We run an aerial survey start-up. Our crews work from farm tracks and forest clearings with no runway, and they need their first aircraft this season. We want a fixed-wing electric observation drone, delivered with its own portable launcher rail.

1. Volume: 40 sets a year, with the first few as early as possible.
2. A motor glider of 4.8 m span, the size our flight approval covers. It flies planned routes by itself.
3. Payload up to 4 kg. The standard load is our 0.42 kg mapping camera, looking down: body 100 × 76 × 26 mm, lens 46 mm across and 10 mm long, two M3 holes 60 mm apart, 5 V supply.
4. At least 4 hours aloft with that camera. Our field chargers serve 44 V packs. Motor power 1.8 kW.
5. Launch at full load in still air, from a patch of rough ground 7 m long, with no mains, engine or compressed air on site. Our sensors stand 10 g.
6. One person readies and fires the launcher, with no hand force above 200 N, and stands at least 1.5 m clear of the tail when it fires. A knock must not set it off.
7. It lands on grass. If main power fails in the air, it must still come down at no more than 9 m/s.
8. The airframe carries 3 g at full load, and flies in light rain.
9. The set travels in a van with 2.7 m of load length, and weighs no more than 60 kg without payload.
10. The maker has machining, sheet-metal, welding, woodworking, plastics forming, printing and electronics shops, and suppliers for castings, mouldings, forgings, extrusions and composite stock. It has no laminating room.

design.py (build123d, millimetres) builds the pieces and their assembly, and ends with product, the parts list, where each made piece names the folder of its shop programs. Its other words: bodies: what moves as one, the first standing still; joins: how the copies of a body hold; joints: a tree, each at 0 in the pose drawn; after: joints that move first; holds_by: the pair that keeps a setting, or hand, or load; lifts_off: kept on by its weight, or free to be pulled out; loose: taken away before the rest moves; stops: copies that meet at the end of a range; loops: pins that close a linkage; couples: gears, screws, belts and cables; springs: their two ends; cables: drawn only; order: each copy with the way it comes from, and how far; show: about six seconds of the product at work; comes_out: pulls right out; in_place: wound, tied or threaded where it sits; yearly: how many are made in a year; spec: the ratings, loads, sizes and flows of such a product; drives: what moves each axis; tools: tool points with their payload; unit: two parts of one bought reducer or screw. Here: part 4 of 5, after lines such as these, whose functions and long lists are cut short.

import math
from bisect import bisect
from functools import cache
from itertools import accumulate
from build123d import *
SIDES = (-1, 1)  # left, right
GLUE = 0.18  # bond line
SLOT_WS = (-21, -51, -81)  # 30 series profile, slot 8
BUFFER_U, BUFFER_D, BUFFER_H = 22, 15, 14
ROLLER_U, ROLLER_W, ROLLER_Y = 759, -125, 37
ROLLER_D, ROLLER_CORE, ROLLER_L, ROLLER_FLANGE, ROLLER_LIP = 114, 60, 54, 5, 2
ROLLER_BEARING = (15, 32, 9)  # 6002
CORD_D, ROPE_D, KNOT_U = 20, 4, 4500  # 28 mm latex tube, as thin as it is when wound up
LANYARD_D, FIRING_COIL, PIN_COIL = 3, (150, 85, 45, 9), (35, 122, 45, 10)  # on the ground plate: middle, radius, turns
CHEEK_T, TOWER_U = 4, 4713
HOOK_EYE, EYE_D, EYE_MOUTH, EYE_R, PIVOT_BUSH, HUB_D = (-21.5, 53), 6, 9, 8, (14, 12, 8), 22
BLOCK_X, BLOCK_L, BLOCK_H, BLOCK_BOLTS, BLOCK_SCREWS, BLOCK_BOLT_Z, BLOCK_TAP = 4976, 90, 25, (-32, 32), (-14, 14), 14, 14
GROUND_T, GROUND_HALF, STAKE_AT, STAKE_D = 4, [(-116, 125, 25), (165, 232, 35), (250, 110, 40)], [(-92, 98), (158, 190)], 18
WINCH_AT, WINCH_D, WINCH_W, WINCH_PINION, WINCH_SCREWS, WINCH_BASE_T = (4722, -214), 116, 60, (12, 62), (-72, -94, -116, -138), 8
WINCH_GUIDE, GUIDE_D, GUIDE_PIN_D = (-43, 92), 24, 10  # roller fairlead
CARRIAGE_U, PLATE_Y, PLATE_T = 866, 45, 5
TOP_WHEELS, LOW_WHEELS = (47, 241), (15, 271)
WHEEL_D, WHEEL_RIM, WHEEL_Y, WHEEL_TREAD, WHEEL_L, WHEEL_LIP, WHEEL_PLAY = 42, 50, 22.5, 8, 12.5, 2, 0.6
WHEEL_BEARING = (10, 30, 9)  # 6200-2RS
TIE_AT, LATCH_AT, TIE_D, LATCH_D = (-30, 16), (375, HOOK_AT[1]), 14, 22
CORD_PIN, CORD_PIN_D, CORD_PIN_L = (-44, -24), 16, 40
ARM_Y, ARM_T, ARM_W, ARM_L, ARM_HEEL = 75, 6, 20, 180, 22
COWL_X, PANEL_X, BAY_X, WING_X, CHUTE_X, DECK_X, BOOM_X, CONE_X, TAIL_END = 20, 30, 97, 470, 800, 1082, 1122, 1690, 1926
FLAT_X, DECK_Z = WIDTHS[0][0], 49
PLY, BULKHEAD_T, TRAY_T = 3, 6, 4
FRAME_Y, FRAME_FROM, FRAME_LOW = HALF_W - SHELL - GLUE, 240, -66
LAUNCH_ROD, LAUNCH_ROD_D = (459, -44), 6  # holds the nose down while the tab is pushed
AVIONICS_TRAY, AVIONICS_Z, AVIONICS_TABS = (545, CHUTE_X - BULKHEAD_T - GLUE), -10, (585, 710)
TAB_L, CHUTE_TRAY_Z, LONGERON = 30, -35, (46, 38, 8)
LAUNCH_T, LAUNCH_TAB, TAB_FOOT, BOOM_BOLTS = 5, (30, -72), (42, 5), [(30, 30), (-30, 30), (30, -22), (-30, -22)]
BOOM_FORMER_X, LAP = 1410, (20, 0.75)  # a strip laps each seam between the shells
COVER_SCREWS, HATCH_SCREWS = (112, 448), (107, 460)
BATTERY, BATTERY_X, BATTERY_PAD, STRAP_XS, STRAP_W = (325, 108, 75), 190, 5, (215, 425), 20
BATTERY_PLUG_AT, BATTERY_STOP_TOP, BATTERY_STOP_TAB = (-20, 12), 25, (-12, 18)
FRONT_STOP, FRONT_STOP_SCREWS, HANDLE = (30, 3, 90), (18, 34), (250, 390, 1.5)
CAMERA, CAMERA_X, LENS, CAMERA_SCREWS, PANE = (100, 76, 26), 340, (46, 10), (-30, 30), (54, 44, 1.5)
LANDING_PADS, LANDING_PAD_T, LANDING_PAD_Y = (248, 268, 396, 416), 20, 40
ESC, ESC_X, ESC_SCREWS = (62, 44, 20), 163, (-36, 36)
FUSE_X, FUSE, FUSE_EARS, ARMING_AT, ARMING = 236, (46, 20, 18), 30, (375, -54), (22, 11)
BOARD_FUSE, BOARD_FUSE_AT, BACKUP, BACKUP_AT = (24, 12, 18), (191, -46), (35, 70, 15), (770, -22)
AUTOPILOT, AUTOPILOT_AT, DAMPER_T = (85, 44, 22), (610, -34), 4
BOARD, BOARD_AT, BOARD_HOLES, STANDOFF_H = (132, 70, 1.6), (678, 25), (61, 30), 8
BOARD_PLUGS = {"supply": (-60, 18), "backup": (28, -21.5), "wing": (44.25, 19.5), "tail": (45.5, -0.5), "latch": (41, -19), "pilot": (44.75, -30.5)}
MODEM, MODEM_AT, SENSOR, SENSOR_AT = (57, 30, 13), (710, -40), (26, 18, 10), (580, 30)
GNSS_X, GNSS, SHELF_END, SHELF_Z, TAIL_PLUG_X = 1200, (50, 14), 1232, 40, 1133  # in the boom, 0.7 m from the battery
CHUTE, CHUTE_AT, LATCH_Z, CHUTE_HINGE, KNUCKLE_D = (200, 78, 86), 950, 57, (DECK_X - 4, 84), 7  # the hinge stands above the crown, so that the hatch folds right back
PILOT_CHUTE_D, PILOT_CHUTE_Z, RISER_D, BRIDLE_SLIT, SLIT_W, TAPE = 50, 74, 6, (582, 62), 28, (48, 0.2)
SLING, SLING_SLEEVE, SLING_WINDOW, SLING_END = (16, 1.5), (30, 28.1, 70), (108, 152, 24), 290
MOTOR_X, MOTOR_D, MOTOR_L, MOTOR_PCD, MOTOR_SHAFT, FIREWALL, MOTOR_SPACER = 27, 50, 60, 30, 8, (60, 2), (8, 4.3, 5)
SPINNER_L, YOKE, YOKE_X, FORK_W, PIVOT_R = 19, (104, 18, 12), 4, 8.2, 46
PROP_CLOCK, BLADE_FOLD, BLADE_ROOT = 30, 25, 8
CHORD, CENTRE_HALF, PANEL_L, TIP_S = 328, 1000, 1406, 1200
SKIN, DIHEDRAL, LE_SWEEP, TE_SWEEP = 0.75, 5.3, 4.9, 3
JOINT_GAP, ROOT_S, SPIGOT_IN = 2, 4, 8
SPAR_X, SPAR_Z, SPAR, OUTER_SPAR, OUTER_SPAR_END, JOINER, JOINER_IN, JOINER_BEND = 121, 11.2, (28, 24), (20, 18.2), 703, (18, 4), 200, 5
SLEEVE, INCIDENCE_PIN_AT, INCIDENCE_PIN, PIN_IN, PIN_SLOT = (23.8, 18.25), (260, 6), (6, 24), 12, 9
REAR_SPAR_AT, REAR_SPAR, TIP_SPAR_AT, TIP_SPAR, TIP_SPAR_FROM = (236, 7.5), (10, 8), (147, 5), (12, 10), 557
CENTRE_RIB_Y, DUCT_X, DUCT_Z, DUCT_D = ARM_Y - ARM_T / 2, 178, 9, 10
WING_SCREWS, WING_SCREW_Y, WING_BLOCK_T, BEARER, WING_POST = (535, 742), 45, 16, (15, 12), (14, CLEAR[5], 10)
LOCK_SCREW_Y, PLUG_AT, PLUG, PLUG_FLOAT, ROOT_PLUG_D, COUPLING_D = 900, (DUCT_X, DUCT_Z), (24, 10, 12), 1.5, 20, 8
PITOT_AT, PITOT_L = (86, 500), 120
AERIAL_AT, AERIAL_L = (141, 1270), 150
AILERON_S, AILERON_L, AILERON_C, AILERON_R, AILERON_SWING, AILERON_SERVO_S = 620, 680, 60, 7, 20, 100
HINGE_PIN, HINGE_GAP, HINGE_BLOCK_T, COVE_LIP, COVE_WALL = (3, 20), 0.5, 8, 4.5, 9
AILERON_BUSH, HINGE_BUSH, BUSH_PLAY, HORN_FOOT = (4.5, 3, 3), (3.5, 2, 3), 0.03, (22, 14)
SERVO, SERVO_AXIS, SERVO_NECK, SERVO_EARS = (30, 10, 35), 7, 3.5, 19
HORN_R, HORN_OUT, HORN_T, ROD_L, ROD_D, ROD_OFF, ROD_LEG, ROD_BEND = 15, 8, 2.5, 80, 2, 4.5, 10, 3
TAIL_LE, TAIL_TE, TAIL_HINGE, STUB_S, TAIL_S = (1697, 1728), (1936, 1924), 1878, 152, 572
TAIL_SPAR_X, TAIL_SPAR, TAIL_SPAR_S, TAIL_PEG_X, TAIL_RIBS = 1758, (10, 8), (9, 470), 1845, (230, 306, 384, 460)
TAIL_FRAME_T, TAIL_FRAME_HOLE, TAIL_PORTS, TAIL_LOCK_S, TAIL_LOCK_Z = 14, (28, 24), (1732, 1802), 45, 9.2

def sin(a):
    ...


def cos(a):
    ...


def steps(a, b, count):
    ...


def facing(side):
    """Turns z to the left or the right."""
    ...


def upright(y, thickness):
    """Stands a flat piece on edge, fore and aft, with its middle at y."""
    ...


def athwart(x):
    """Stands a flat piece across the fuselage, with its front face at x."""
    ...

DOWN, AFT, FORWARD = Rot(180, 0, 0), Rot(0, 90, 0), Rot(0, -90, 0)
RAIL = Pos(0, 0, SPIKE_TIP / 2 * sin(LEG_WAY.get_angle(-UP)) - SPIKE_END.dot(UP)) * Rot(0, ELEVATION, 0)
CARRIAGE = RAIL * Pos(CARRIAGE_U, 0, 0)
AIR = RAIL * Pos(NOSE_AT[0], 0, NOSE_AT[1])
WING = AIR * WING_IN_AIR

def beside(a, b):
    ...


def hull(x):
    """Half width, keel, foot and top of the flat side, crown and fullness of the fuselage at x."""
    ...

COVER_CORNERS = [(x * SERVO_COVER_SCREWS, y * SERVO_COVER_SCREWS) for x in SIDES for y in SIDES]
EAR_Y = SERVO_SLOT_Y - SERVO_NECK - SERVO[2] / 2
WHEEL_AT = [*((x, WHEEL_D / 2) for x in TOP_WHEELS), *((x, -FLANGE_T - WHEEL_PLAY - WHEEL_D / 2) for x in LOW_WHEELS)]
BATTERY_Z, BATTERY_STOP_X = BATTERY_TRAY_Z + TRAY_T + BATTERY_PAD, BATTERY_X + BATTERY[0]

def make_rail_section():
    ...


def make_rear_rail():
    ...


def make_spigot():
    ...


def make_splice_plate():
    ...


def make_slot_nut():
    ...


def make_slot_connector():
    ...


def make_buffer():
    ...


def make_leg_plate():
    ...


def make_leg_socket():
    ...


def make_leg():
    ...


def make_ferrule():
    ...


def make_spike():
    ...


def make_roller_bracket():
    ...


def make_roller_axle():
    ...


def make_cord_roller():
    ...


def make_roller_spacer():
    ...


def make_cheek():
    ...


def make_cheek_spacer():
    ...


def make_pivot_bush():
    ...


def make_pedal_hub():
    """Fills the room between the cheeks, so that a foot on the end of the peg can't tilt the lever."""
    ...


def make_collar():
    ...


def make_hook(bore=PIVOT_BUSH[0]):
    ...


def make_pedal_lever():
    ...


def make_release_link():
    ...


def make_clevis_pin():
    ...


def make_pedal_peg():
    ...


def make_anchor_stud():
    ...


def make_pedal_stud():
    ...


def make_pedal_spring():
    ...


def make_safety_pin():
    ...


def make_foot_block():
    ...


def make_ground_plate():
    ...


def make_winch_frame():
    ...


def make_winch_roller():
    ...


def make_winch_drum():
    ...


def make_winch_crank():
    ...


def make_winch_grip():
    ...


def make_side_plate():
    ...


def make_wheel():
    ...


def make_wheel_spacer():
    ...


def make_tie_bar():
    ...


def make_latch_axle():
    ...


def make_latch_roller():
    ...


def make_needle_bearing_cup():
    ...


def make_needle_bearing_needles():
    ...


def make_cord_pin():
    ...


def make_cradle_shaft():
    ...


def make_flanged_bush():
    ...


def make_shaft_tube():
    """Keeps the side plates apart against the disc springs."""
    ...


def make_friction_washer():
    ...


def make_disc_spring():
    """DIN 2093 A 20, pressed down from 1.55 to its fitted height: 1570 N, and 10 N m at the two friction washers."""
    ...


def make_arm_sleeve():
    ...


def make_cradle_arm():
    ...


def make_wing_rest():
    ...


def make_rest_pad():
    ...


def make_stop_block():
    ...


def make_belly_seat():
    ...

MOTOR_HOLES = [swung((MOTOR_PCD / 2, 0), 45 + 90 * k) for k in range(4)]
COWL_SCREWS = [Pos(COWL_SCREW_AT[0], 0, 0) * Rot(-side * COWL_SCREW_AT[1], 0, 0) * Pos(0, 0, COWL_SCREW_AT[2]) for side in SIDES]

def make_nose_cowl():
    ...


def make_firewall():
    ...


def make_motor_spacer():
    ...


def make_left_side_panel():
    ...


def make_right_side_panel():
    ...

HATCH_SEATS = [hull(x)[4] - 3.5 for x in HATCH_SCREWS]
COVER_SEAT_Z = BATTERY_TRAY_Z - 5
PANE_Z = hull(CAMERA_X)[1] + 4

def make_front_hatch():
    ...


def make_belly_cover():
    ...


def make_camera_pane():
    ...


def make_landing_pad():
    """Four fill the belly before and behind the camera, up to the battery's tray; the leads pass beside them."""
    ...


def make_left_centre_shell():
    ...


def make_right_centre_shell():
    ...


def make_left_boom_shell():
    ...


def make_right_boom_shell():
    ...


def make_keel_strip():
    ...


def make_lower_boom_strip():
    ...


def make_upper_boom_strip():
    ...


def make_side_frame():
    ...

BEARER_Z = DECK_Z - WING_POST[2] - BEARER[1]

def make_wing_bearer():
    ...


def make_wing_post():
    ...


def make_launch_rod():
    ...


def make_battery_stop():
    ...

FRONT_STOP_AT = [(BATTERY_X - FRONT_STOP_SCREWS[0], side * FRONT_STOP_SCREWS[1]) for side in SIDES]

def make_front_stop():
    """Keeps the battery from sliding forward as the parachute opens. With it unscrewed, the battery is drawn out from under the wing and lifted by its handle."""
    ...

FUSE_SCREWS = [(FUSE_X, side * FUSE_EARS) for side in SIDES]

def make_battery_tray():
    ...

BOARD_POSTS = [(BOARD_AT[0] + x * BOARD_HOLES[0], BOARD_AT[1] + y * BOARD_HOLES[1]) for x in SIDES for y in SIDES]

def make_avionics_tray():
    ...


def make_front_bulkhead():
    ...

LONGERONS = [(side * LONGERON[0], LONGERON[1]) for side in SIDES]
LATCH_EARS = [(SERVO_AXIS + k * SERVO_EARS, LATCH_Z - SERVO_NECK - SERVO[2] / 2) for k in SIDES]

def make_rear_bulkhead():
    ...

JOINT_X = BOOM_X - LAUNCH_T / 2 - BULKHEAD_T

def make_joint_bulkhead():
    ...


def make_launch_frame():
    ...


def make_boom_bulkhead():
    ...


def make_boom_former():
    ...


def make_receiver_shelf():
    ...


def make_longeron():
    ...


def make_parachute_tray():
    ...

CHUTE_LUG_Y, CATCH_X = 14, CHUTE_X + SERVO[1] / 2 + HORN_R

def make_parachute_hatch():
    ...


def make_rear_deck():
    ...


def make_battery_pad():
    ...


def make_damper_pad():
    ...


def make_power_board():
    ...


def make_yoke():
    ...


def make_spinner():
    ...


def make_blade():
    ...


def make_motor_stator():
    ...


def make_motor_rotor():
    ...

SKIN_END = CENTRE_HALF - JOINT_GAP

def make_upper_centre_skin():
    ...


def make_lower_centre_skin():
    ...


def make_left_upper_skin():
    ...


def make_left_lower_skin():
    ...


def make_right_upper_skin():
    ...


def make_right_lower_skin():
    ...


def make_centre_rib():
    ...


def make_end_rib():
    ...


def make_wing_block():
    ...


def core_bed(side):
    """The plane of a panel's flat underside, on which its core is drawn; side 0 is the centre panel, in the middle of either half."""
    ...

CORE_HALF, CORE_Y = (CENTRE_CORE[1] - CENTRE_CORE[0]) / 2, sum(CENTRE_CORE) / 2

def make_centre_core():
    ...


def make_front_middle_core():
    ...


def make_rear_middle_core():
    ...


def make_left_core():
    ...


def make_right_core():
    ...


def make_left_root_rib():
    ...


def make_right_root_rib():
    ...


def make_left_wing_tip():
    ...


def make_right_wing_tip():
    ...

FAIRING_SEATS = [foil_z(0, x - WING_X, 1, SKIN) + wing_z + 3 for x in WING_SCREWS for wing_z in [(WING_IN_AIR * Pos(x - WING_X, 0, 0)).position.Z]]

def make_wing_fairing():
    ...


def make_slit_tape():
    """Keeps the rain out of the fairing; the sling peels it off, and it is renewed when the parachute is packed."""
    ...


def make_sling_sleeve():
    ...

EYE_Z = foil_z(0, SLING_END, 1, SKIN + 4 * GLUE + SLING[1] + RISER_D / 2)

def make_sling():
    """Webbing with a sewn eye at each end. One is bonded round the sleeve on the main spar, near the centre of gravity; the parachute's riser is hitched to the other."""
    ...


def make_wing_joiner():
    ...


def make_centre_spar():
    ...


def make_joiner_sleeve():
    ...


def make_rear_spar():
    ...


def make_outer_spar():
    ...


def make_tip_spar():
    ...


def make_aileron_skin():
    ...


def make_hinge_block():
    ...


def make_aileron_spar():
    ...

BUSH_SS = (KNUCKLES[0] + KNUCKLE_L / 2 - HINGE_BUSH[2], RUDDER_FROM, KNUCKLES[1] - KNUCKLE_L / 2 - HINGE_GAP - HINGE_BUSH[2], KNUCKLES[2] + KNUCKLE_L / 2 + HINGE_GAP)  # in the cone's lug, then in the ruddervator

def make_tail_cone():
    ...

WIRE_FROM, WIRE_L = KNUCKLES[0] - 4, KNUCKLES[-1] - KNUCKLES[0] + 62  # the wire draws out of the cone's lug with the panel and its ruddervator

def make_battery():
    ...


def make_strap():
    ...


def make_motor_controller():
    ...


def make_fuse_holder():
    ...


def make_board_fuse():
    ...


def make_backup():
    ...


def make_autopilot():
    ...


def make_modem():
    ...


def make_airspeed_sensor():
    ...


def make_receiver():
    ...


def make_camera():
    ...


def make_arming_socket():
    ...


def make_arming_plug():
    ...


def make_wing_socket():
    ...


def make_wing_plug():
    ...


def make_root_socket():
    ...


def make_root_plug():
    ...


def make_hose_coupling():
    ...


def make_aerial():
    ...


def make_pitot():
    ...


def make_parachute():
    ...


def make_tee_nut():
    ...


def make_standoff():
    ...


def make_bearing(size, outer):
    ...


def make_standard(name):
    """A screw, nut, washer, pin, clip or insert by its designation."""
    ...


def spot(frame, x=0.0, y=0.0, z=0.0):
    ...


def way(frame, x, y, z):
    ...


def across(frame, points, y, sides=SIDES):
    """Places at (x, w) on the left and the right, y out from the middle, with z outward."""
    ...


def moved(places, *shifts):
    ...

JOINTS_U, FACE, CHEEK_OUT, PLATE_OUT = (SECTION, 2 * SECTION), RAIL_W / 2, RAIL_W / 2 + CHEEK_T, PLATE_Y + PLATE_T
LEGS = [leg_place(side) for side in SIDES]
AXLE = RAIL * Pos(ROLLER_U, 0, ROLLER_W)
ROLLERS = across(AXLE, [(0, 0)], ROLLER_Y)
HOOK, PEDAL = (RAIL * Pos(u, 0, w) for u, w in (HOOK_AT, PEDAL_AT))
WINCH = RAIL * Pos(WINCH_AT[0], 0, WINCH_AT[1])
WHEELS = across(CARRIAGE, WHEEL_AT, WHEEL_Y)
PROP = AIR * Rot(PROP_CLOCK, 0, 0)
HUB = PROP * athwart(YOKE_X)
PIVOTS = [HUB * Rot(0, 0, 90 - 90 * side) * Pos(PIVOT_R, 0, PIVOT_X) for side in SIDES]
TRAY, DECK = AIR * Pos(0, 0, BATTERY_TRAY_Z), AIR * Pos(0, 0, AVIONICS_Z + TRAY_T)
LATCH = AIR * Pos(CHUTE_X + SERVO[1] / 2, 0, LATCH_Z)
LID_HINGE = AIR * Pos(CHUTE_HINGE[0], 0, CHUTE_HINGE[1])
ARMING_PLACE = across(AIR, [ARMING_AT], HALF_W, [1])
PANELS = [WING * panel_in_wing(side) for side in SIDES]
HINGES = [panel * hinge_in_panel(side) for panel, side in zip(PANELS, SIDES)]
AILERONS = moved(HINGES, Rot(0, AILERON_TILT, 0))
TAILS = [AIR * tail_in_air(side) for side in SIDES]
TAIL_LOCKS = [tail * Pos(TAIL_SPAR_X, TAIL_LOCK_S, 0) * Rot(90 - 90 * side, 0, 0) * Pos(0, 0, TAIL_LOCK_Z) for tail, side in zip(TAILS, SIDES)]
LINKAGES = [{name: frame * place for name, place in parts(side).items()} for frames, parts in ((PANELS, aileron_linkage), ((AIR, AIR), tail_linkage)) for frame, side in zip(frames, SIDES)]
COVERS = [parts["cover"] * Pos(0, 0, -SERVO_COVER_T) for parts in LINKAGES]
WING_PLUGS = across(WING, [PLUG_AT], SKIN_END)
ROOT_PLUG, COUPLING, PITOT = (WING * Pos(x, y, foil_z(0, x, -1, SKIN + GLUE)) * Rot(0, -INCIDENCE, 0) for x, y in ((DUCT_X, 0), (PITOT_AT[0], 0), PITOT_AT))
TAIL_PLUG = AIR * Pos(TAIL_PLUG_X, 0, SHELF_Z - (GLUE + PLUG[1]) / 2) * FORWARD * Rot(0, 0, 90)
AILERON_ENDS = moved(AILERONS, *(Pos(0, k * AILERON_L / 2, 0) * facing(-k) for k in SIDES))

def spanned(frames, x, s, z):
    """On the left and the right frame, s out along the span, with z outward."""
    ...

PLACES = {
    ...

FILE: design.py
    "Cowl screw": moved([AIR], *COWL_SCREWS),
    "Camera pane": [AIR * Pos(CAMERA_X, 0, PANE_Z)],
    "Landing pad": [AIR * athwart(x) * Pos(0, hull(x)[1] - hull(LANDING_PADS[-1])[1]) for x in LANDING_PADS],
    "Firewall": [AIR * athwart(COWL_X)],
    "Motor spacer": [AIR * Pos(COWL_X + FIREWALL[1], y, z) * AFT for y, z in MOTOR_HOLES],
    "Motor stator": [AIR * athwart(MOTOR_X)],
    "Motor rotor": [PROP * athwart(MOTOR_X)],
    "Motor screw": [AIR * Pos(COWL_X, y, z) * FORWARD for y, z in MOTOR_HOLES],
    "Yoke": [HUB],
    "Yoke set screw": [HUB * Pos(0, MOTOR_SHAFT / 2 - 0.51 + 5, YOKE[2] / 2) * facing(1)],
    "Spinner": [PROP * athwart(0)],
    "Spinner screw": [PROP * FORWARD],
    "Blade": moved(PIVOTS, Rot(0, BLADE_FOLD - 90, 0)),
    "Blade screw": moved(PIVOTS, Pos(0, YOKE[1] / 2, 0) * facing(1)),
    "Blade nut": moved(PIVOTS, Pos(0, -YOKE[1] / 2, 0) * facing(-1)),
    "Side frame": [AIR * upright(side * (FRAME_Y - PLY / 2), PLY) for side in SIDES],
    "Battery tray": [TRAY],
    "Avionics tray": [AIR * Pos(0, 0, AVIONICS_Z)],
    "Wing bearer": [AIR * Pos(x, 0, BEARER_Z) for x in WING_SCREWS],
    "Wing post": [AIR * Pos(x, side * WING_SCREW_Y, DECK_Z - WING_POST[2]) for x in WING_SCREWS for side in SIDES],
    "Launch rod": across(AIR, [LAUNCH_ROD], -ARM_Y, [1]),
    "Battery stop": [AIR * athwart(BATTERY_STOP_X)],
    "Front stop": [TRAY * Pos(BATTERY_X, 0, TRAY_T) * Rot(0, 0, 180)],
    "Front stop screw": [TRAY * Pos(x, y, TRAY_T + FRONT_STOP[1]) for x, y in FRONT_STOP_AT],
    "Front bulkhead": [AIR * athwart(WING_X)],
    "Rear bulkhead": [AIR * athwart(CHUTE_X - BULKHEAD_T)],
    "Parachute tray": [AIR * Pos(0, 0, CHUTE_TRAY_Z)],
    "Longeron": [AIR * athwart(CHUTE_X - BULKHEAD_T) * Pos(y, z) for y, z in LONGERONS],
    "Joint bulkhead": [AIR * athwart(JOINT_X)],
    "Launch frame": [AIR * athwart(BOOM_X - LAUNCH_T / 2)],
    "Boom bulkhead": [AIR * athwart(BOOM_X + LAUNCH_T / 2)],
    "Boom former": [AIR * athwart(BOOM_FORMER_X)],
    "Receiver shelf": [AIR * Pos(0, 0, SHELF_Z)],
    "Tail socket": [TAIL_PLUG],
    "Tail plug": [TAIL_PLUG],
    "Boom bolt": [AIR * Pos(JOINT_X, y, z) * FORWARD for y, z in BOOM_BOLTS],
    "Tee nut": [*(TRAY * Pos(x, 0, TRAY_T) for x in COVER_SCREWS), *(AIR * Pos(BOOM_X + LAUNCH_T / 2 + BULKHEAD_T, y, z) * AFT for y, z in BOOM_BOLTS), *(TRAY * Pos(x, y) * DOWN for x, y in FRONT_STOP_AT)],
    "Belly screw": [AIR * Pos(x, 0, COVER_SEAT_Z) * DOWN for x in COVER_SCREWS],
    "Hatch screw": [AIR * Pos(x, 0, z) for x, z in zip(HATCH_SCREWS, HATCH_SEATS)],
    "Hatch insert": [AIR * Pos(x, 0, z - 4.5) for x, z in zip(HATCH_SCREWS, HATCH_SEATS)],
    "Battery": [AIR * Pos(BATTERY_X, 0, BATTERY_Z)],
    "Battery plug": [AIR * athwart(BATTERY_X + 2) * Pos(*BATTERY_PLUG_AT) * DOWN],
    "Battery pad": [TRAY * Pos(BATTERY_X + BATTERY[0] / 2, side * 36, TRAY_T) for side in SIDES],
    "Battery strap": [AIR * Pos(x, 0, BATTERY_Z) for x in STRAP_XS],
    "Motor controller": [TRAY * Pos(ESC_X, 0, 0) * DOWN],
    "Camera": [TRAY * Pos(CAMERA_X, 0, 0) * DOWN],
    "Tray screw": [TRAY * Pos(x + k, 0, TRAY_T) for x, screws in ((ESC_X, ESC_SCREWS), (CAMERA_X, CAMERA_SCREWS)) for k in screws],
    "Fuse holder": [TRAY * Pos(FUSE_X, 0, 0) * DOWN * Rot(0, 0, 90)],
    "Fuse screw": [TRAY * Pos(x, y, TRAY_T) for x, y in FUSE_SCREWS],
    "Fuse nut": [TRAY * Pos(x, y, -4) * DOWN for x, y in FUSE_SCREWS],
    "Board fuse": [TRAY * Pos(*BOARD_FUSE_AT) * DOWN],
    "Arming socket": ARMING_PLACE,
    "Arming plug": ARMING_PLACE,
    "Damper pad": [DECK * Pos(*AUTOPILOT_AT)],
    "Autopilot": [DECK * Pos(*AUTOPILOT_AT, DAMPER_T)],
    "Power board": [DECK * Pos(*BOARD_AT, STANDOFF_H)],
    "Standoff": [DECK * Pos(x, y) for x, y in BOARD_POSTS],
    "Standoff screw": [DECK * Pos(x, y, -TRAY_T) * DOWN for x, y in BOARD_POSTS],
    "Board screw": [DECK * Pos(x, y, STANDOFF_H + BOARD[2]) for x, y in BOARD_POSTS],
    "Modem": [DECK * Pos(*MODEM_AT)],
    "Airspeed sensor": [DECK * Pos(*SENSOR_AT)],
    "Back-up supply": [DECK * Pos(*BACKUP_AT)],
    "Satellite receiver": [AIR * Pos(GNSS_X, 0, SHELF_Z + PLY)],
    "Parachute": [AIR * Pos(CHUTE_AT, 0, CHUTE_TRAY_Z + TRAY_T)],
    "Hatch pin": [LID_HINGE * Pos(0, -CHUTE_LUG_Y - 6, 0) * facing(1)],
    "Latch screw": [AIR * Pos(CHUTE_X - BULKHEAD_T, y, z) * FORWARD for y, z in LATCH_EARS],

    "Upper centre skin": [WING * Pos(0, 0, GLUE / 2)],
    "Lower centre skin": [WING * Pos(0, 0, -GLUE / 2)],
    "Centre spar": [WING * Pos(SPAR_X, -SKIN_END, SPAR_Z) * facing(1)],
    "Rear spar": [WING * Pos(REAR_SPAR_AT[0], -SKIN_END, REAR_SPAR_AT[1]) * facing(1)],
    "Joiner sleeve": moved(across(WING, [(SPAR_X, SPAR_Z)], CENTRE_HALF - JOINER_IN), Rot(0, 0, 180)),

    "Wing block": [WING * upright(side * WING_SCREW_Y, WING_BLOCK_T) for side in SIDES],
    "Centre rib": [WING * upright(side * CENTRE_RIB_Y, PLY) for side in SIDES],
    "Centre core": [WING * Pos(0, side * CORE_Y, 0) * core_bed(0) for side in SIDES],
    "Front middle core": [WING],
    "Rear middle core": [WING],
    "Sling sleeve": across(WING, [(SPAR_X, SPAR_Z)], -SLING_SLEEVE[2] / 2, [1]),
    "Sling": [WING],
    "End rib": [WING * upright(side * (SKIN_END - BULKHEAD_T / 2), BULKHEAD_T) for side in SIDES],
    "Wing socket": WING_PLUGS,
    "Wing plug": WING_PLUGS,
    "Root socket": [ROOT_PLUG],
    "Root plug": [ROOT_PLUG],
    "Hose coupling": [COUPLING],
    "Pitot": [PITOT],
    "Front wing screw": [AIR * Pos(WING_SCREWS[0], side * WING_SCREW_Y, FAIRING_SEATS[0]) for side in SIDES],
    "Rear wing screw": [AIR * Pos(WING_SCREWS[1], side * WING_SCREW_Y, FAIRING_SEATS[1]) for side in SIDES],
    "Wing joiner": [WING * Pos(SPAR_X, side * (CENTRE_HALF - JOINER_IN), SPAR_Z) * Rot(0, 0, 90 * side) for side in SIDES],
    "Joiner screw": [WING * Pos(SPAR_X, side * LOCK_SCREW_Y, SPAR_Z - SPAR[0] / 2) * DOWN for side in SIDES],
    "Incidence pin": across(WING, [INCIDENCE_PIN_AT], SKIN_END + PIN_IN - INCIDENCE_PIN[1]),
    **{f"{hand} {name}": [panel * Pos(0, 0, z)] for hand, panel in zip(("Left", "Right"), PANELS) for name, z in (("upper skin", GLUE / 2), ("lower skin", -GLUE / 2), ("root rib", 0), ("wing tip", 0))},
    **{f"{hand} core": [panel * core_bed(side)] for hand, panel, side in zip(("Left", "Right"), PANELS, SIDES)},
    "Outer spar": [panel * Pos(SPAR_X, 0, SPAR_Z) * Rot(side * (JOINER_BEND - DIHEDRAL), 0, 0) * facing(side) * Pos(0, 0, ROOT_S + 1) for panel, side in zip(PANELS, SIDES)],
    "Tip spar": spanned(PANELS, TIP_SPAR_AT[0], TIP_SPAR_FROM, TIP_SPAR_AT[1]),
    "Aerial": [panel * Pos(AERIAL_AT[0], side * AERIAL_AT[1], 4) for panel, side in zip(PANELS, SIDES)],
    "Aileron spar": [hinge * Pos(-COVE_WALL - (GLUE + PLY) / 2, 0, 0) * Rot(0, 0, 90 - 90 * side) * athwart(-PLY / 2) for hinge, side in zip(HINGES, SIDES)],
    "Hinge block": moved(HINGES, *(upright(k * (AILERON_L / 2 + HINGE_GAP + HINGE_BLOCK_T / 2), HINGE_BLOCK_T) for k in SIDES)),
    "Hinge pin": moved(HINGES, *(facing(k) * Pos(0, 0, AILERON_L / 2 + HINGE_GAP + HINGE_BLOCK_T - HINGE_PIN[1]) for k in SIDES)),
    "Aileron skin": moved(AILERONS, Pos(0, 0, GLUE / 2), DOWN * Pos(0, 0, GLUE / 2)),
    "Aileron tube": moved(AILERONS, facing(1) * Pos(0, 0, 6 + GLUE - AILERON_L / 2)),
    "Aileron end": AILERON_ENDS,
    "Aileron bush": AILERON_ENDS,
    "Aileron rib": [aileron * Pos(0, -side * AILERON_SERVO_S - HORN_FOOT[1] / 2, 0) * facing(1) for aileron, side in zip(AILERONS, SIDES)],
    "Servo frame": [parts["cover"] for parts in LINKAGES[:2]],
    "Wing servo cover": COVERS[:2],
    "Tail servo cover": COVERS[2:],
    "Cover screw": moved(COVERS, *(Pos(x, y) * DOWN for x, y in COVER_CORNERS)),
    "Servo screw": moved(COVERS, *(Pos(k * SERVO_EARS, EAR_Y) * DOWN for k in SIDES)),
    "Servo case": [*(parts["case"] for parts in LINKAGES), LATCH * Rot(0, 0, 90)],
    "Servo arm": [*(parts["arm"] for parts in LINKAGES), LATCH * Rot(0, 0, -90)],
    "Horn": [parts["horn"] for parts in LINKAGES],
    "Pushrod": [parts["pushrod"] for parts in LINKAGES],
    "Keeper": [parts["pushrod"] * Pos(x, 0, HORN_T / 2 + 0.3) for parts in LINKAGES for x in (0, ROD_L)],

    **{name: TAILS for name in ("Tail panel", "Tail tip", "Inner ruddervator", "Outer ruddervator")},
    "Tail spar": moved(TAILS, Pos(TAIL_SPAR_X, TAIL_SPAR_S[0], 0) * facing(1)),
    "Tail insert": TAIL_LOCKS,
    "Tail screw": TAIL_LOCKS,
    "Hinge bush": [*(parts["horn"] * Pos(0, -HINGE_BUSH[2] / 2, -HORN_OUT) * facing(1) for parts in LINKAGES), *moved(TAILS, *(Pos(TAIL_HINGE, s, 0) * facing(1) for s in BUSH_SS))],
    "Hinge wire": moved(TAILS, Pos(TAIL_HINGE, WIRE_FROM, 0) * facing(1)),
}

STANDARD = {
    "Spigot pin": "ISO2338 6x12", "Connector screw": "ISO4026 M6x8", "Splice screw": "ISO10642 M6x12", "Leg plate screw": "ISO4762 M6x16", "Leg bolt": "ISO7380 M8x55", "Leg nut": "ISO10511 M8",
    "Spike pin": "ISO2338 6x45", "Bracket screw": "ISO4762 M6x20", "Bracket dowel": "ISO2338 8x30", "Axle set screw": "ISO4026 M6x8", "Roller washer": "ISO7093 M8", "Roller screw": "ISO7380 M8x16",
    "Cheek screw": "ISO7380 M6x12", "Cheek bolt": "ISO7380 M6x45", "Cheek nut": "ISO10511 M6", "Clevis clip": "DIN6799 5", "Peg screw": "ISO4762 M8x20", "Stud screw": "ISO4762 M6x16", "Anchor screw": "ISO7380 M6x12",
    "Ground screw": "ISO10642 M5x16", "Winch screw": "ISO4762 M6x16", "Wheel screw": "ISO7380 M8x35", "Wheel nut": "ISO10511 M8", "Tie screw": "ISO7380 M8x16", "Cord pin screw": "ISO7380 M8x16",
    "Arm washer": "DIN7349 M4", "Arm screw": "ISO7380 M4x10", "Rest screw": "ISO7380 M6x12", "Rest dowel": "ISO2338 5x12", "Stop screw": "ISO4762 M4x16", "Seat insert": "INSERT M5x8", "Seat screw": "ISO7380 M5x12",
    "Motor screw": "ISO7380 M4x12", "Yoke set screw": "ISO4026 M4x5", "Spinner screw": "ISO10642 M4x12", "Blade screw": "ISO4762 M3x25", "Blade nut": "ISO10511 M3", "Boom bolt": "ISO4762 M4x20",
    "Belly screw": "ISO4762 M4x10", "Hatch screw": "ISO7380 M4x10", "Hatch insert": "INSERT M4x6", "Tray screw": "ISO7380 M3x8", "Fuse screw": "ISO7380 M3x12", "Fuse nut": "ISO10511 M3",
    "Standoff screw": "ISO7380 M3x8", "Board screw": "ISO7380 M3x5", "Hatch pin": "ISO2338 3x40", "Latch screw": "ISO7380 M2.5x12", "Front wing screw": "ISO4762 M5x60", "Rear wing screw": "ISO4762 M5x35",
    "Joiner screw": "ISO4762 M4x10", "Incidence pin": "ISO2338 6x24", "Hinge pin": "ISO2338 3x20", "Cover screw": "TAPPING 2.2x6.5", "Servo screw": "ISO7380 M2.5x8", "Tail insert": "INSERT M3x4", "Tail screw": "ISO7380 M3x16",
    "Cowl screw": "TAPPING 2.2x6.5", "Front stop screw": "ISO4762 M4x8",
}


def copies(name, piece=None):
    """A piece at each of its places."""
    piece = piece or make_standard(STANDARD[name])
    return [place * piece for place in PLACES[name]]


# ---------------------------------------------------------------- words for the parts list
def each(name, *numbers):
    return [f"{name}-{k}" for k in numbers or range(1, len(PLACES[name]) + 1)]


def every(*names):
    return [copy for name in names for copy in each(name)]


def made(material, finish, *names, folder=None):
    return {name: {"folder": folder or name.lower().replace(" ", "_"), "material": material, "finish": finish} for name in names}


def bought(title, material, finish, grams, *threads, **more):
    return {"bought": title, "material": material, "finish": finish, "grams": grams, **({"threads": list(threads)} if threads else {}), **more}


PITCH = {2.5: 0.45, 3: 0.5, 4: 0.7, 5: 0.8, 6: 1, 8: 1.25}


def thread(d, start, end, male=False):
    return {"male": male, "d": d, "pitch": PITCH[d], "from": list(start), "to": list(end)}


def carbon(size, length, work=""):
    return bought(f"carbon tube {size[0]:.0f} x {size[1]:.0f}, cut to {length:.0f}{work}", "carbon fibre", "black plastic", round(1.55e-3 * math.pi / 4 * (size[0] ** 2 - size[1] ** 2) * length))


def lap(ends):
    length = ends[1] - ends[0]
    return bought(f"polycarbonate strip {LAP[0]} x {LAP[1]}, cut to {length:.0f}", "PC", "clear", round(1.2e-3 * LAP[0] * LAP[1] * length), flexible=True)


def join(kind, first, *others):
    return [[first, other, kind] for other in others]


def pairs(kind, firsts, seconds):
    return [[a, b, kind] for a, b in zip(firsts, seconds)]


def hinge(name, on, place, axis=(0, 0, 1), moves=None, **more):
    return {"name": name, "type": "hinge", "on": on, "moves": moves or name, "at": spot(place), "axis": way(place, *axis), **more}


def put(name, *numbers, by=(0, 0, 1), travel=60, frame=None):
    """Steps that bring copies in from the way "by", in each one's own frame or in the one given."""
    batches = {}
    for k in numbers or range(1, len(PLACES[name]) + 1):
        batches.setdefault(tuple(round(v, 6) + 0 for v in way(frame or PLACES[name][k - 1], *by)), []).append(f"{name}-{k}")
    return [{"put": batch, "from": list(direction), "travel": travel} for direction, batch in batches.items()]


def first(*copies):
    return [{"put": list(copies)}]


def unit(names, k, by=(0, 0, 1), travel=40):
    """A step for the parts of one bought unit."""
    return [{"put": [f"{name}-{k}" for name in names], "from": way(PLACES[names[0]][k - 1], *by), "travel": travel}]


def aside(name, steps, frame, by, travel):
    """A group that is built on the bench and then brought in."""
    return [{"group": name, "steps": steps}, {"put": ["@" + name], "from": way(frame, *by), "travel": travel}]


def run(frame, *points):
    return [spot(frame, *p) for p in points]


def cable(d, finish, points, body="aircraft", start=None):
    points = [Vector(p) for p in points]
    legs = [(b - a).normalized() for a, b in zip(points, points[1:])]
    ways = [legs[0], *((a + b).normalized() for a, b in zip(legs, legs[1:])), legs[-1]]
    return {"d": d, "finish": finish, "through": [[start if start and k == 0 else body, list(p), list(w)] for k, (p, w) in enumerate(zip(points, ways))]}


BACK, AHEAD, ABOVE, BELOW, INWARD = (1, 0, 0), (-1, 0, 0), (0, 0, 1), (0, 0, -1), (0, 0, -1)
HANDS = list(zip((1, 2), SIDES, ("left", "right")))
COCKED = CARRIAGE_U + LATCH_AT[0] + LATCH_D / 2 - TOWER_U
OVERRUN = CARRIAGE_U + LOW_WHEELS[0] - BUFFER_U - math.sqrt(((WHEEL_D + BUFFER_D) / 2) ** 2 - (WHEEL_AT[2][1] - SLOT_WS[0]) ** 2)
HATCH_SWING, LATCH_SWING, TAKE_OFF = 181.45, 70, 900
ALU, STEEL, GREY, BLACK = "aluminium 6061-T6", "mild steel S235", "#b9bbb9 paint", "black paint"
MOTOR, SERVO_NAME = "brushless outrunner motor 5060, 140 Kv, 44 V, 1800 W", "digital wing servo 30 x 10 x 35, 8.4 V, 1.1 N m, metal gears"
WINCH_NAME = "hand winch 250 kg with 8:1 gearbox, load brake and roller fairlead"
NEEDLE_NAME = "drawn cup needle bearing HK1210, 12 x 16 x 10"


def wheels_at(stroke):
    """How far the carriage's wheels have rolled, above and below the flange."""
    rolled = math.degrees(2 * stroke / WHEEL_D)
    return {f"wheel {k}": rolled * side * math.copysign(1, -w) for k, (side, w) in enumerate(((side, w) for side in SIDES for _, w in WHEEL_AT), 1)}


def servo_steps(k):
    cover, screws = COVERS[k - 1], (2 * k - 1, 2 * k)
    name = each("Wing servo cover", k) if k < 3 else each("Tail servo cover", k - 2)
    return [*aside(f"servo {k}", [*first(*name), {"put": each("Servo case", k) + each("Servo arm", k), "from": way(cover, *ABOVE), "travel": 30}, *put("Servo screw", *screws)], cover, BELOW, 30),
            *put("Cover screw", *range(4 * k - 3, 4 * k + 1), travel=20), *aside(f"horn {k}", [*first(f"Horn-{k}"), *put("Hinge bush", k, travel=8)], PLACES["Horn"][k - 1], BELOW, 20),
            *put("Pushrod", k, by=INWARD, travel=12), *put("Keeper", *screws, travel=12)]


def leg_steps(k):
    foot = [*first(f"Leg-{k}"), *put("Ferrule", k), *put("Spike", k), *put("Spike pin", k)]
    return [*aside(f"leg {k}", foot, LEGS[k - 1], (0, 0, 1), 120), *put("Leg bolt", k), *put("Leg nut", k, travel=12)]


def roller_steps(k):
    rings = ("Roller bearing inner", "Roller bearing outer")
    roller = [*first(f"Cord roller-{k}"), *unit(rings, 2 * k - 1, by=INWARD), *put("Roller spacer", k), *unit(rings, 2 * k)]
    return [*aside(f"roller {k}", roller, ROLLERS[k - 1], (0, 0, 1), 70), *put("Roller washer", k), *put("Roller screw", k)]


def side_plate_steps(k):
    wheels = range(4 * k - 3, 4 * k + 1)
    steps = [*first(f"Side plate-{k}"), *put("Cradle bush", k), *put("Cord pin", k), *put("Cord pin screw", k), *put("Stop block", k), *put("Stop screw", 2 * k - 1, 2 * k)]
    for n in wheels:
        wheel = [*first(f"Wheel-{n}"), *unit(("Wheel bearing inner", "Wheel bearing outer"), n), *put("Wheel screw", n), *put("Wheel spacer", n)]
        steps += aside(f"wheel {n}", wheel, WHEELS[n - 1], INWARD, 40)
    return [*steps, *put("Wheel nut", *wheels)]


def arm_steps(k, side):
    arm = [*first(f"Cradle arm-{k}"), *put("Wing rest", k, by=(0, -side, 0), frame=RAIL), *put("Rest dowel", k), *put("Rest screw", k), *put("Rest pad", k)]
    return [*put("Friction washer", k), *put("Arm sleeve", k), *aside(f"arm {k}", arm, RAIL, (0, side, 0), 40), *put("Disc spring", k), *put("Arm washer", k), *put("Arm screw", k)]


def outer_panel_steps(k, side, hand):
    spar, two, hand = PLACES["Outer spar"][k - 1], (2 * k - 1, 2 * k), hand.capitalize()
    aileron = [*first(f"Aileron tube-{k}"), *put("Aileron end", *two, by=INWARD), *put("Aileron bush", *two, by=INWARD, travel=8), *put("Aileron rib", k, by=BACK), *put("Aileron skin", *two)]
    return [*first(f"{hand} core-1"), *put("Outer spar", k, frame=PLACES[f"{hand} core"][0]), *put("Tip spar", k, frame=PLACES[f"{hand} core"][0]), *put(f"{hand} wing tip", by=(0, side, 0)),
            *put(f"{hand} root rib", by=INWARD, frame=spar), *put("Wing joiner", k, by=INWARD, frame=spar, travel=220), *put("Incidence pin", k, by=INWARD),
            *aside(f"{hand} underside", [*first(f"{hand} lower skin-1"), *put("Servo frame", k, travel=40)], PANELS[k - 1], BELOW, 60), *put("Aileron spar", k, frame=HINGES[k - 1]), *put("Hinge block", *two, frame=HINGES[k - 1]),
            *aside(f"aileron {k}", aileron, HINGES[k - 1], ABOVE, 40), *put("Hinge pin", *two, travel=21), *put(f"{hand} upper skin"), *put("Aerial", k, travel=100), *servo_steps(k)]


def tail_bushes(k):
    return each("Hinge bush", *range(4 * k + 1, 4 * k + 5))


def tail_steps(k):
    panel = [*first(f"Tail panel-{k}"), *put("Tail spar", k, by=INWARD, travel=340), *put("Tail tip", k, by=(0, 1, 0))]
    surface = [*first(f"Inner ruddervator-{k}"), *put("Outer ruddervator", k, by=(0, 1, 0)), *put("Hinge bush", 4 * k + 2, 4 * k + 4, by=INWARD, travel=5), *put("Hinge bush", 4 * k + 3, travel=5)]
    return [*put("Tail insert", k, travel=15), *put("Hinge bush", 4 * k + 1, travel=5), *aside(f"tail {k}", panel, TAILS[k - 1], (0, 1, 0), 160), *put("Tail screw", k, travel=20),
            *aside(f"ruddervator {k}", surface, AIR, BACK, 30), *put("Hinge wire", k, travel=520), *servo_steps(k + 2)]


def outer_panel_joins(k, hand):
    hand, two = hand.capitalize(), (2 * k - 1, 2 * k)
    core, root, tip, upper, lower = (f"{hand} {name}-1" for name in ("core", "root rib", "wing tip", "upper skin", "lower skin"))
    return [*join("glue", f"Outer spar-{k}", root, f"Wing joiner-{k}", core), *join("glue", f"Tip spar-{k}", tip, core), *join("glue", root, f"Incidence pin-{k}"),
            *join("glue", lower, root, tip, core, f"Aileron spar-{k}", f"Servo frame-{k}", *each("Hinge block", *two)), *join("glue", upper, lower, root, tip, core), *join("glue", tip, f"Aerial-{k}"),
            *pairs("glue", each("Hinge block", *two), each("Hinge pin", *two)), *join("glue", f"Aileron tube-{k}", f"Aileron rib-{k}", *each("Aileron end", *two), *each("Aileron skin", *two)),
            *pairs("glue", each("Aileron end", *two), each("Aileron bush", *two)), *join("glue", f"Aileron rib-{k}", *each("Aileron skin", *two)), *join("glue", f"Aileron skin-{2 * k}", f"Aileron skin-{2 * k - 1}", f"Horn-{k}")]


def launch_cord(side):
    """From the carriage round the roller and aft along the rail; its rope runs on over the fairlead to the winch."""
    r, y, lead = (ROLLER_CORE + CORD_D) / 2 + 0.2, PLATE_OUT + CORD_PIN_L - 4.5 - CORD_D / 2, ROLLER_Y + ROLLER_FLANGE + CORD_D / 2 + 0.5
    wrap = [(r * cos(a), side * (y + (lead - y) * k / 6), r * sin(a)) for k, a in enumerate(steps(-10, -270, 6))]
    guide = [(WINCH_GUIDE[0] + lie * sin(a), side * y, WINCH_GUIDE[1] + lie * cos(a)) for lie in [(GUIDE_D + ROPE_D) / 2 + 0.2] for a, y in ((0, 24), (45, 24), (90, 23.5))]
    start, end = Vector(ROLLER_U, side * lead, ROLLER_W + r), Vector(guide[0]) + Vector(WINCH_AT[0], 0, WINCH_AT[1])
    straight = [tuple(start + (end - start) * ((u - start.X) / (end.X - start.X))) for u in (ROLLER_U + 60, ROLLER_U + 200, KNOT_U, end.X - 40)]
    cord = [*run(CARRIAGE, (CORD_PIN[0], side * y, CORD_PIN[1] - CORD_PIN_D / 2)), *run(AXLE, *wrap), *run(RAIL, *straight[:3])]
    rope = [*run(RAIL, *straight[2:]), *run(WINCH, *guide, (-22.3, side * 18, -1))]
    return [cable(CORD_D, "#c9c7c0 rubber", cord, "launcher", "carriage"), cable(ROPE_D, "#c9c7c0 plastic", rope, "launcher")]


def coil(x, y, r, turns):
    """A line that lies coiled on the ground plate, from its top turn down."""
    return [(BLOCK_X + x - r * cos(a), y + r * sin(a), GROUND_T + LANYARD_D * (0.55 + 1.05 * (turns - a / 360))) for a in steps(0, 360 * turns, 6 * turns)]


def lanyards():
    """The catapult is fired from behind the tail by the 3 m line on the hook, after another of 3 m has drawn the safety pin from the side."""
    firing = [*run(HOOK, *((HOOK_EYE[0] + x, y, HOOK_EYE[1] + w) for x, y, w in ((0, -5, 0), (0, 6, 0), (14, 15, -2)))), *run(RAIL, (4810, 29, 45), (4900, 40, -60), (5050, 50, -220), (5110, 66, -315)), *coil(*FIRING_COIL)]
    ring = PLACES["Safety pin"][0]
    return [cable(LANYARD_D, "#58585a plastic", firing, "launcher", "hook"), cable(LANYARD_D, "#58585a plastic", [*run(ring, (0, 5, 29), (0, -5, 29), (-30, -22, 31)), *coil(*PIN_COIL)], "launcher", "safety pin")]


def riser():
    """From the sling's eye past the latch into the parachute's bag."""
    eye = run(WING, *((SLING_END + x, y, EYE_Z + z) for x, y, z in ((0, -SLING[0] / 2, 0), (0, SLING[0] / 2 + 3, 0), (12, 17, -1), (26, 8, 1))))
    return cable(RISER_D, "#d2d2ce plastic", [*eye, *run(AIR, (798, -4, 66), (810, -12, 66), (824, -17, 62), (838, -18, 52), (CHUTE_AT - CHUTE[0] / 2, -18, 44))])


def header(name):
    x, y = beside(BOARD_AT, BOARD_PLUGS[name])
    return run(DECK, (x, y, STANDOFF_H + BOARD[2]), (x, y, STANDOFF_H + 14))


def to_servo(k, up=2.3):
    case = PLACES["Servo case"][k]
    y = up * (1 if Vector(way(case, 0, 1, 0)).dot(Vector(way(LINKAGES[k % 4]["cover"], *ABOVE))) > 0 else -1)
    return run(case, *((SERVO_AXIS, y, -SERVO_NECK - SERVO[2] - gap) for gap in (14, 0)))


def wing_cables(k, side):
    """From the root socket to the wing's plug, and on to the servo and, through the tip spar, to the aerial."""
    panel, inner, outer, (lane, z) = PANELS[k - 1], SKIN_END - PLUG[2], SKIN_END + PLUG[2], TIP_SPAR_AT

    def duct(x):
        return [*run(ROOT_PLUG, (x - DUCT_X, side * 4, 9), (x - DUCT_X, side * 9, 15)), *run(WING, (x, side * 25, DUCT_Z + 1), (x, side * 60, DUCT_Z), (x, side * (inner - 40), DUCT_Z), (x, side * inner, DUCT_Z))]

    def pigtail(x, high):
        slack = ((DUCT_X + 10, 22, high), (DUCT_X + 40, 19, high), (DUCT_X + 48, 24, high), (DUCT_X + 38, 29, high), (lane + 16, 27, high), (lane + x - DUCT_X, 42, z + 1), (lane + x - DUCT_X, 120, z), (lane + x - DUCT_X, 440, z))
        return [*run(WING, (x, side * outer, DUCT_Z), (x, side * (outer + 5), DUCT_Z + 0.5)), *run(panel, *((a, side * s, h) for a, s, h in slack))]
    servo, coax = DUCT_X - 2, DUCT_X + 2
    aerial = run(panel, *((x, side * s, h) for x, s, h in ((lane + 1, 500, 13), (lane, 540, z), (lane, 600, z), (lane, 1180, z), (lane, 1225, z), (160, 1250, 4.5), (156, AERIAL_AT[1], 4), (AERIAL_AT[0] + 3.1, AERIAL_AT[1], 4))))
    return [cable(2.5, "black plastic", duct(servo)), cable(2.5, "black plastic", [*pigtail(servo, 6), *run(panel, (lane + 2, side * 462, 4)), *to_servo(k - 1)[1:]]),
            cable(1.8, "grey plastic", duct(coax)), cable(1.8, "grey plastic", [*pigtail(coax, 11), *aerial])]


def root_cables():
    """Servo leads, aerial leads and hose each lie in a loop of 0.2 m, so that they are plugged in under the lifted wing."""
    modem = run(DECK, *((MODEM_AT[0] - MODEM[0] / 2 + 10, MODEM_AT[1], MODEM[2] + z) for z in (0, 10)))
    return [cable(4.5, "black plastic", [*header("wing"), *run(AIR, (714, 48, 30), (690, 53, 35), (620, 52, 35), (596, 36, 36), (614, 22, 37), (678, 27, 37), (694, 13, 37), (676, 1, 36)), spot(ROOT_PLUG, 9, 0, -13)]),
            cable(3.6, "grey plastic", [*modem, *run(AIR, (676, -50, 32), (590, -52, 35), (566, -36, 36), (584, -18, 36), (620, -4, 36)), spot(ROOT_PLUG, -9, 0, -13)]),
            cable(3, "clear", [*run(AIR, (574, 30, 4), (574, 30, 14), (588, 38, 25), (660, 38, 27), (676, 24, 27), (660, 12, 26), (590, 10, 25), (562, 3, 27)), *run(COUPLING, (0, 0, -16), (0, 0, -10))]),
            cable(3, "clear", [*run(COUPLING, (0, 0, 6), (0, 4, 14)), *run(WING, *((PITOT_AT[0], y, DUCT_Z) for y in (22, 60, 400, PITOT_AT[1] - 22))), *run(PITOT, (0, -3, 13), (0, 0, 6))])]


def boom_cable(side, start):
    """Past the parachute to the plug at the boom's joint, with a bight of slack."""
    bay = ((797, side * 42, 7), (850, side * 45, -4), (1040, side * 45, -4), (1075, side * 38, -20), (1098, side * 16, -14), (1072, side * 10, 12), (1088, side * 6, 33))
    return [*start, *run(AIR, *bay), *run(TAIL_PLUG, *((side * 6, 0, PLUG[2] + z) for z in (10, 0)))]


def tail_cable(k, side):
    boom = run(AIR, (1180, side * 8, 28), (BOOM_FORMER_X, side * 8, 25), (CONE_X, side * 5, 28), *((TAIL_SPAR_X + x, side * 4, TAIL_FRAME_HOLE[0]) for x in (-12, 12)), (1794, side * 4, 42))
    return cable(2.5, "black plastic", [*run(TAIL_PLUG, *((side * 7, 0, -PLUG[2] - z) for z in (0, 10))), *boom, *run(TAILS[k - 1], (TAIL_PORTS[1], 14, 0), (TAIL_PORTS[1], 40, 0)), *to_servo(k + 1)])


if __name__ == "__main__":
    assembly = Compound(children=[
        *copies("Rail section", make_rail_section()),  # Rail section
        *copies("Rear rail", make_rear_rail()),  # Rear rail
        *copies("Spigot", make_spigot()),  # Spigot
        *copies("Spigot pin"),  # Spigot pin
        *copies("Slot connector", make_slot_connector()),  # Slot connector
        *copies("Connector screw"),  # Connector screw
        *copies("Slot nut", make_slot_nut()),  # Slot nut
        *copies("Splice plate", make_splice_plate()),  # Splice plate
        *copies("Splice screw"),  # Splice screw
        *copies("Buffer", make_buffer()),  # Buffer
        *copies("Leg plate", make_leg_plate()),  # Leg plate
        *copies("Leg plate screw"),  # Leg plate screw
        *copies("Leg socket", make_leg_socket()),  # Leg socket
        *copies("Leg", make_leg()),  # Leg
        *copies("Leg bolt"),  # Leg bolt
        *copies("Leg nut"),  # Leg nut
        *copies("Ferrule", make_ferrule()),  # Ferrule
        *copies("Spike", make_spike()),  # Spike
        *copies("Spike pin"),  # Spike pin
        *copies("Roller bracket", make_roller_bracket()),  # Roller bracket
        *copies("Bracket screw"),  # Bracket screw
        *copies("Bracket dowel"),  # Bracket dowel
        *copies("Roller axle", make_roller_axle()),  # Roller axle
        *copies("Axle set screw"),  # Axle set screw
        *copies("Cord roller", make_cord_roller()),  # Cord roller
        *copies("Roller bearing inner", make_bearing(ROLLER_BEARING, False)),  # Roller bearing inner
        *copies("Roller bearing outer", make_bearing(ROLLER_BEARING, True)),  # Roller bearing outer
        *copies("Roller spacer", make_roller_spacer()),  # Roller spacer
        *copies("Roller washer"),  # Roller washer
        *copies("Roller screw"),  # Roller screw
        *copies("Cheek", make_cheek()),  # Cheek
        *copies("Cheek screw"),  # Cheek screw
        *copies("Cheek spacer", make_cheek_spacer()),  # Cheek spacer
        *copies("Cheek bolt"),  # Cheek bolt
        *copies("Cheek nut"),  # Cheek nut
        *copies("Collar", make_collar()),  # Collar
        *copies("Hook", make_hook()),  # Hook
        *copies("Pedal lever", make_pedal_lever()),  # Pedal lever
        *copies("Pedal hub", make_pedal_hub()),  # Pedal hub
        *copies("Pivot bush", make_pivot_bush()),  # Pivot bush
        *copies("Release link", make_release_link()),  # Release link
        *copies("Clevis pin", make_clevis_pin()),  # Clevis pin
        *copies("Clevis clip"),  # Clevis clip
        *copies("Pedal peg", make_pedal_peg()),  # Pedal peg
        *copies("Pedal stud", make_pedal_stud()),  # Pedal stud
        *copies("Peg screw"),  # Peg screw
        *copies("Stud screw"),  # Stud screw
        *copies("Anchor stud", make_anchor_stud()),  # Anchor stud
        *copies("Anchor screw"),  # Anchor screw
        *copies("Pedal spring", make_pedal_spring()),  # Pedal spring
        *copies("Safety pin", make_safety_pin()),  # Safety pin
        *copies("Foot block", make_foot_block()),  # Foot block
        *copies("Ground plate", make_ground_plate()),  # Ground plate
        *copies("Ground screw"),  # Ground screw
        *copies("Winch frame", make_winch_frame()),  # Winch frame
        *copies("Winch drum", make_winch_drum()),  # Winch drum
        *copies("Winch roller", make_winch_roller()),  # Winch roller
        *copies("Winch crank", make_winch_crank()),  # Winch crank
        *copies("Winch grip", make_winch_grip()),  # Winch grip
        *copies("Winch screw"),  # Winch screw
        *copies("Side plate", make_side_plate()),  # Side plate
        *copies("Wheel", make_wheel()),  # Wheel
        *copies("Wheel bearing inner", make_bearing(WHEEL_BEARING, False)),  # Wheel bearing inner
        *copies("Wheel bearing outer", make_bearing(WHEEL_BEARING, True)),  # Wheel bearing outer
        *copies("Wheel spacer", make_wheel_spacer()),  # Wheel spacer
        *copies("Wheel screw"),  # Wheel screw
        *copies("Wheel nut"),  # Wheel nut
        *copies("Tie bar", make_tie_bar()),  # Tie bar
        *copies("Latch axle", make_latch_axle()),  # Latch axle
        *copies("Tie screw"),  # Tie screw
        *copies("Latch roller", make_latch_roller()),  # Latch roller
        *copies("Needle cup", make_needle_bearing_cup()),  # Needle cup
        *copies("Needle cage", make_needle_bearing_needles()),  # Needle cage
        *copies("Cord pin", make_cord_pin()),  # Cord pin
        *copies("Cord pin screw"),  # Cord pin screw
        *copies("Cradle bush", make_flanged_bush()),  # Cradle bush
        *copies("Cradle shaft", make_cradle_shaft()),  # Cradle shaft
        *copies("Shaft tube", make_shaft_tube()),  # Shaft tube
        *copies("Friction washer", make_friction_washer()),  # Friction washer
        *copies("Arm sleeve", make_arm_sleeve()),  # Arm sleeve
        *copies("Cradle arm", make_cradle_arm()),  # Cradle arm
        *copies("Disc spring", make_disc_spring()),  # Disc spring
        *copies("Arm washer"),  # Arm washer
        *copies("Arm screw"),  # Arm screw
        *copies("Wing rest", make_wing_rest()),  # Wing rest
        *copies("Rest screw"),  # Rest screw
        *copies("Rest dowel"),  # Rest dowel
        *copies("Rest pad", make_rest_pad()),  # Rest pad
        *copies("Stop block", make_stop_block()),  # Stop block
        *copies("Stop screw"),  # Stop screw
        *copies("Belly seat", make_belly_seat()),  # Belly seat
        *copies("Seat insert"),  # Seat insert
        *copies("Seat screw"),  # Seat screw
        *copies("Nose cowl", make_nose_cowl()),  # Nose cowl
        *copies("Cowl screw"),  # Cowl screw
        *copies("Left side panel", make_left_side_panel()),  # Left side panel
        *copies("Right side panel", make_right_side_panel()),  # Right side panel
        *copies("Front hatch", make_front_hatch()),  # Front hatch
        *copies("Belly cover", make_belly_cover()),  # Belly cover
        *copies("Camera pane", make_camera_pane()),  # Camera pane
        *copies("Landing pad", make_landing_pad()),  # Landing pad
        *copies("Left centre shell", make_left_centre_shell()),  # Left centre shell
        *copies("Right centre shell", make_right_centre_shell()),  # Right centre shell
        *copies("Left boom shell", make_left_boom_shell()),  # Left boom shell
        *copies("Right boom shell", make_right_boom_shell()),  # Right boom shell
        *copies("Keel strip", make_keel_strip()),  # Keel strip
        *copies("Lower boom strip", make_lower_boom_strip()),  # Lower boom strip
        *copies("Upper boom strip", make_upper_boom_strip()),  # Upper boom strip
        *copies("Parachute hatch", make_parachute_hatch()),  # Parachute hatch
        *copies("Rear deck", make_rear_deck()),  # Rear deck
        *copies("Wing fairing", make_wing_fairing()),  # Wing fairing
        *copies("Slit tape", make_slit_tape()),  # Slit tape
        *copies("Tail cone", make_tail_cone()),  # Tail cone
        *copies("Firewall", make_firewall()),  # Firewall
        *copies("Motor spacer", make_motor_spacer()),  # Motor spacer
        *copies("Motor stator", make_motor_stator()),  # Motor stator
        *copies("Motor rotor", make_motor_rotor()),  # Motor rotor
        *copies("Motor screw"),  # Motor screw
        *copies("Yoke", make_yoke()),  # Yoke
        *copies("Yoke set screw"),  # Yoke set screw
        *copies("Spinner", make_spinner()),  # Spinner
        *copies("Spinner screw"),  # Spinner screw
        *copies("Blade", make_blade()),  # Blade
        *copies("Blade screw"),  # Blade screw
        *copies("Blade nut"),  # Blade nut
        *copies("Side frame", make_side_frame()),  # Side frame
        *copies("Battery tray", make_battery_tray()),  # Battery tray
        *copies("Avionics tray", make_avionics_tray()),  # Avionics tray
        *copies("Wing bearer", make_wing_bearer()),  # Wing bearer
        *copies("Wing post", make_wing_post()),  # Wing post
        *copies("Launch rod", make_launch_rod()),  # Launch rod
        *copies("Battery stop", make_battery_stop()),  # Battery stop
        *copies("Front stop", make_front_stop()),  # Front stop
        *copies("Front stop screw"),  # Front stop screw
        *copies("Front bulkhead", make_front_bulkhead()),  # Front bulkhead
        *copies("Rear bulkhead", make_rear_bulkhead()),  # Rear bulkhead
        *copies("Parachute tray", make_parachute_tray()),  # Parachute tray
        *copies("Longeron", make_longeron()),  # Longeron
        *copies("Joint bulkhead", make_joint_bulkhead()),  # Joint bulkhead
        *copies("Launch frame", make_launch_frame()),  # Launch frame
        *copies("Boom bulkhead", make_boom_bulkhead()),  # Boom bulkhead
        *copies("Boom former", make_boom_former()),  # Boom former
        *copies("Receiver shelf", make_receiver_shelf()),  # Receiver shelf
        *copies("Tail socket", make_wing_socket()),  # Tail socket
        *copies("Tail plug", make_wing_plug()),  # Tail plug
        *copies("Boom bolt"),  # Boom bolt
        *copies("Tee nut", make_tee_nut()),  # Tee nut
        *copies("Belly screw"),  # Belly screw
        *copies("Hatch screw"),  # Hatch screw
        *copies("Hatch insert"),  # Hatch insert
        *copies("Battery", make_battery()),  # Battery
        *copies("Battery plug", make_arming_plug()),  # Battery plug
        *copies("Battery pad", make_battery_pad()),  # Battery pad
        *copies("Battery strap", make_strap()),  # Battery strap
        *copies("Motor controller", make_motor_controller()),  # Motor controller
        *copies("Camera", make_camera()),  # Camera
        *copies("Tray screw"),  # Tray screw
        *copies("Fuse holder", make_fuse_holder()),  # Fuse holder
        *copies("Fuse screw"),  # Fuse screw
        *copies("Fuse nut"),  # Fuse nut
        *copies("Board fuse", make_board_fuse()),  # Board fuse
        *copies("Arming socket", make_arming_socket()),  # Arming socket
        *copies("Arming plug", make_arming_plug()),  # Arming plug
        *copies("Damper pad", make_damper_pad()),  # Damper pad
        *copies("Autopilot", make_autopilot()),  # Autopilot
        *copies("Power board", make_power_board()),  # Power board
        *copies("Standoff", make_standoff()),  # Standoff
        *copies("Standoff screw"),  # Standoff screw
        *copies("Board screw"),  # Board screw
        *copies("Modem", make_modem()),  # Modem
        *copies("Airspeed sensor", make_airspeed_sensor()),  # Airspeed sensor
        *copies("Back-up supply", make_backup()),  # Back-up supply
        *copies("Satellite receiver", make_receiver()),  # Satellite receiver
        *copies("Parachute", make_parachute()),  # Parachute

        *copies("Hatch pin"),  # Hatch pin
        *copies("Latch screw"),  # Latch screw
        *copies("Upper centre skin", make_upper_centre_skin()),  # Upper centre skin
        *copies("Lower centre skin", make_lower_centre_skin()),  # Lower centre skin
        *copies("Centre spar", make_centre_spar()),  # Centre spar
        *copies("Rear spar", make_rear_spar()),  # Rear spar
        *copies("Joiner sleeve", make_joiner_sleeve()),  # Joiner sleeve
        *copies("Wing block", make_wing_block()),  # Wing block
        *copies("Centre rib", make_centre_rib()),  # Centre rib
        *copies("Centre core", make_centre_core()),  # Centre core
        *copies("Front middle core", make_front_middle_core()),  # Front middle core
        *copies("Rear middle core", make_rear_middle_core()),  # Rear middle core
        *copies("Sling sleeve", make_sling_sleeve()),  # Sling sleeve
        *copies("Sling", make_sling()),  # Sling
        *copies("End rib", make_end_rib()),  # End rib
        *copies("Wing socket", make_wing_socket()),  # Wing socket
        *copies("Wing plug", make_wing_plug()),  # Wing plug
        *copies("Root socket", make_root_socket()),  # Root socket
        *copies("Root plug", make_root_plug()),  # Root plug
        *copies("Hose coupling", make_hose_coupling()),  # Hose coupling
        *copies("Pitot", make_pitot()),  # Pitot
        *copies("Front wing screw"),  # Front wing screw
        *copies("Rear wing screw"),  # Rear wing screw
        *copies("Wing joiner", make_wing_joiner()),  # Wing joiner
        *copies("Joiner screw"),  # Joiner screw
        *copies("Incidence pin"),  # Incidence pin
        *copies("Left upper skin", make_left_upper_skin()),  # Left upper skin
        *copies("Left lower skin", make_left_lower_skin()),  # Left lower skin
        *copies("Left root rib", make_left_root_rib()),  # Left root rib
        *copies("Left wing tip", make_left_wing_tip()),  # Left wing tip
        *copies("Right upper skin", make_right_upper_skin()),  # Right upper skin
        *copies("Right lower skin", make_right_lower_skin()),  # Right lower skin
        *copies("Right root rib", make_right_root_rib()),  # Right root rib
        *copies("Right wing tip", make_right_wing_tip()),  # Right wing tip
        *copies("Left core", make_left_core()),  # Left core
        *copies("Right core", make_right_core()),  # Right core
        *copies("Outer spar", make_outer_spar()),  # Outer spar
        *copies("Tip spar", make_tip_spar()),  # Tip spar
        *copies("Aerial", make_aerial()),  # Aerial
        *copies("Aileron spar", make_aileron_spar()),  # Aileron spar
        *copies("Hinge block", make_hinge_block()),  # Hinge block
        *copies("Hinge pin"),  # Hinge pin
        *copies("Aileron skin", make_aileron_skin()),  # Aileron skin
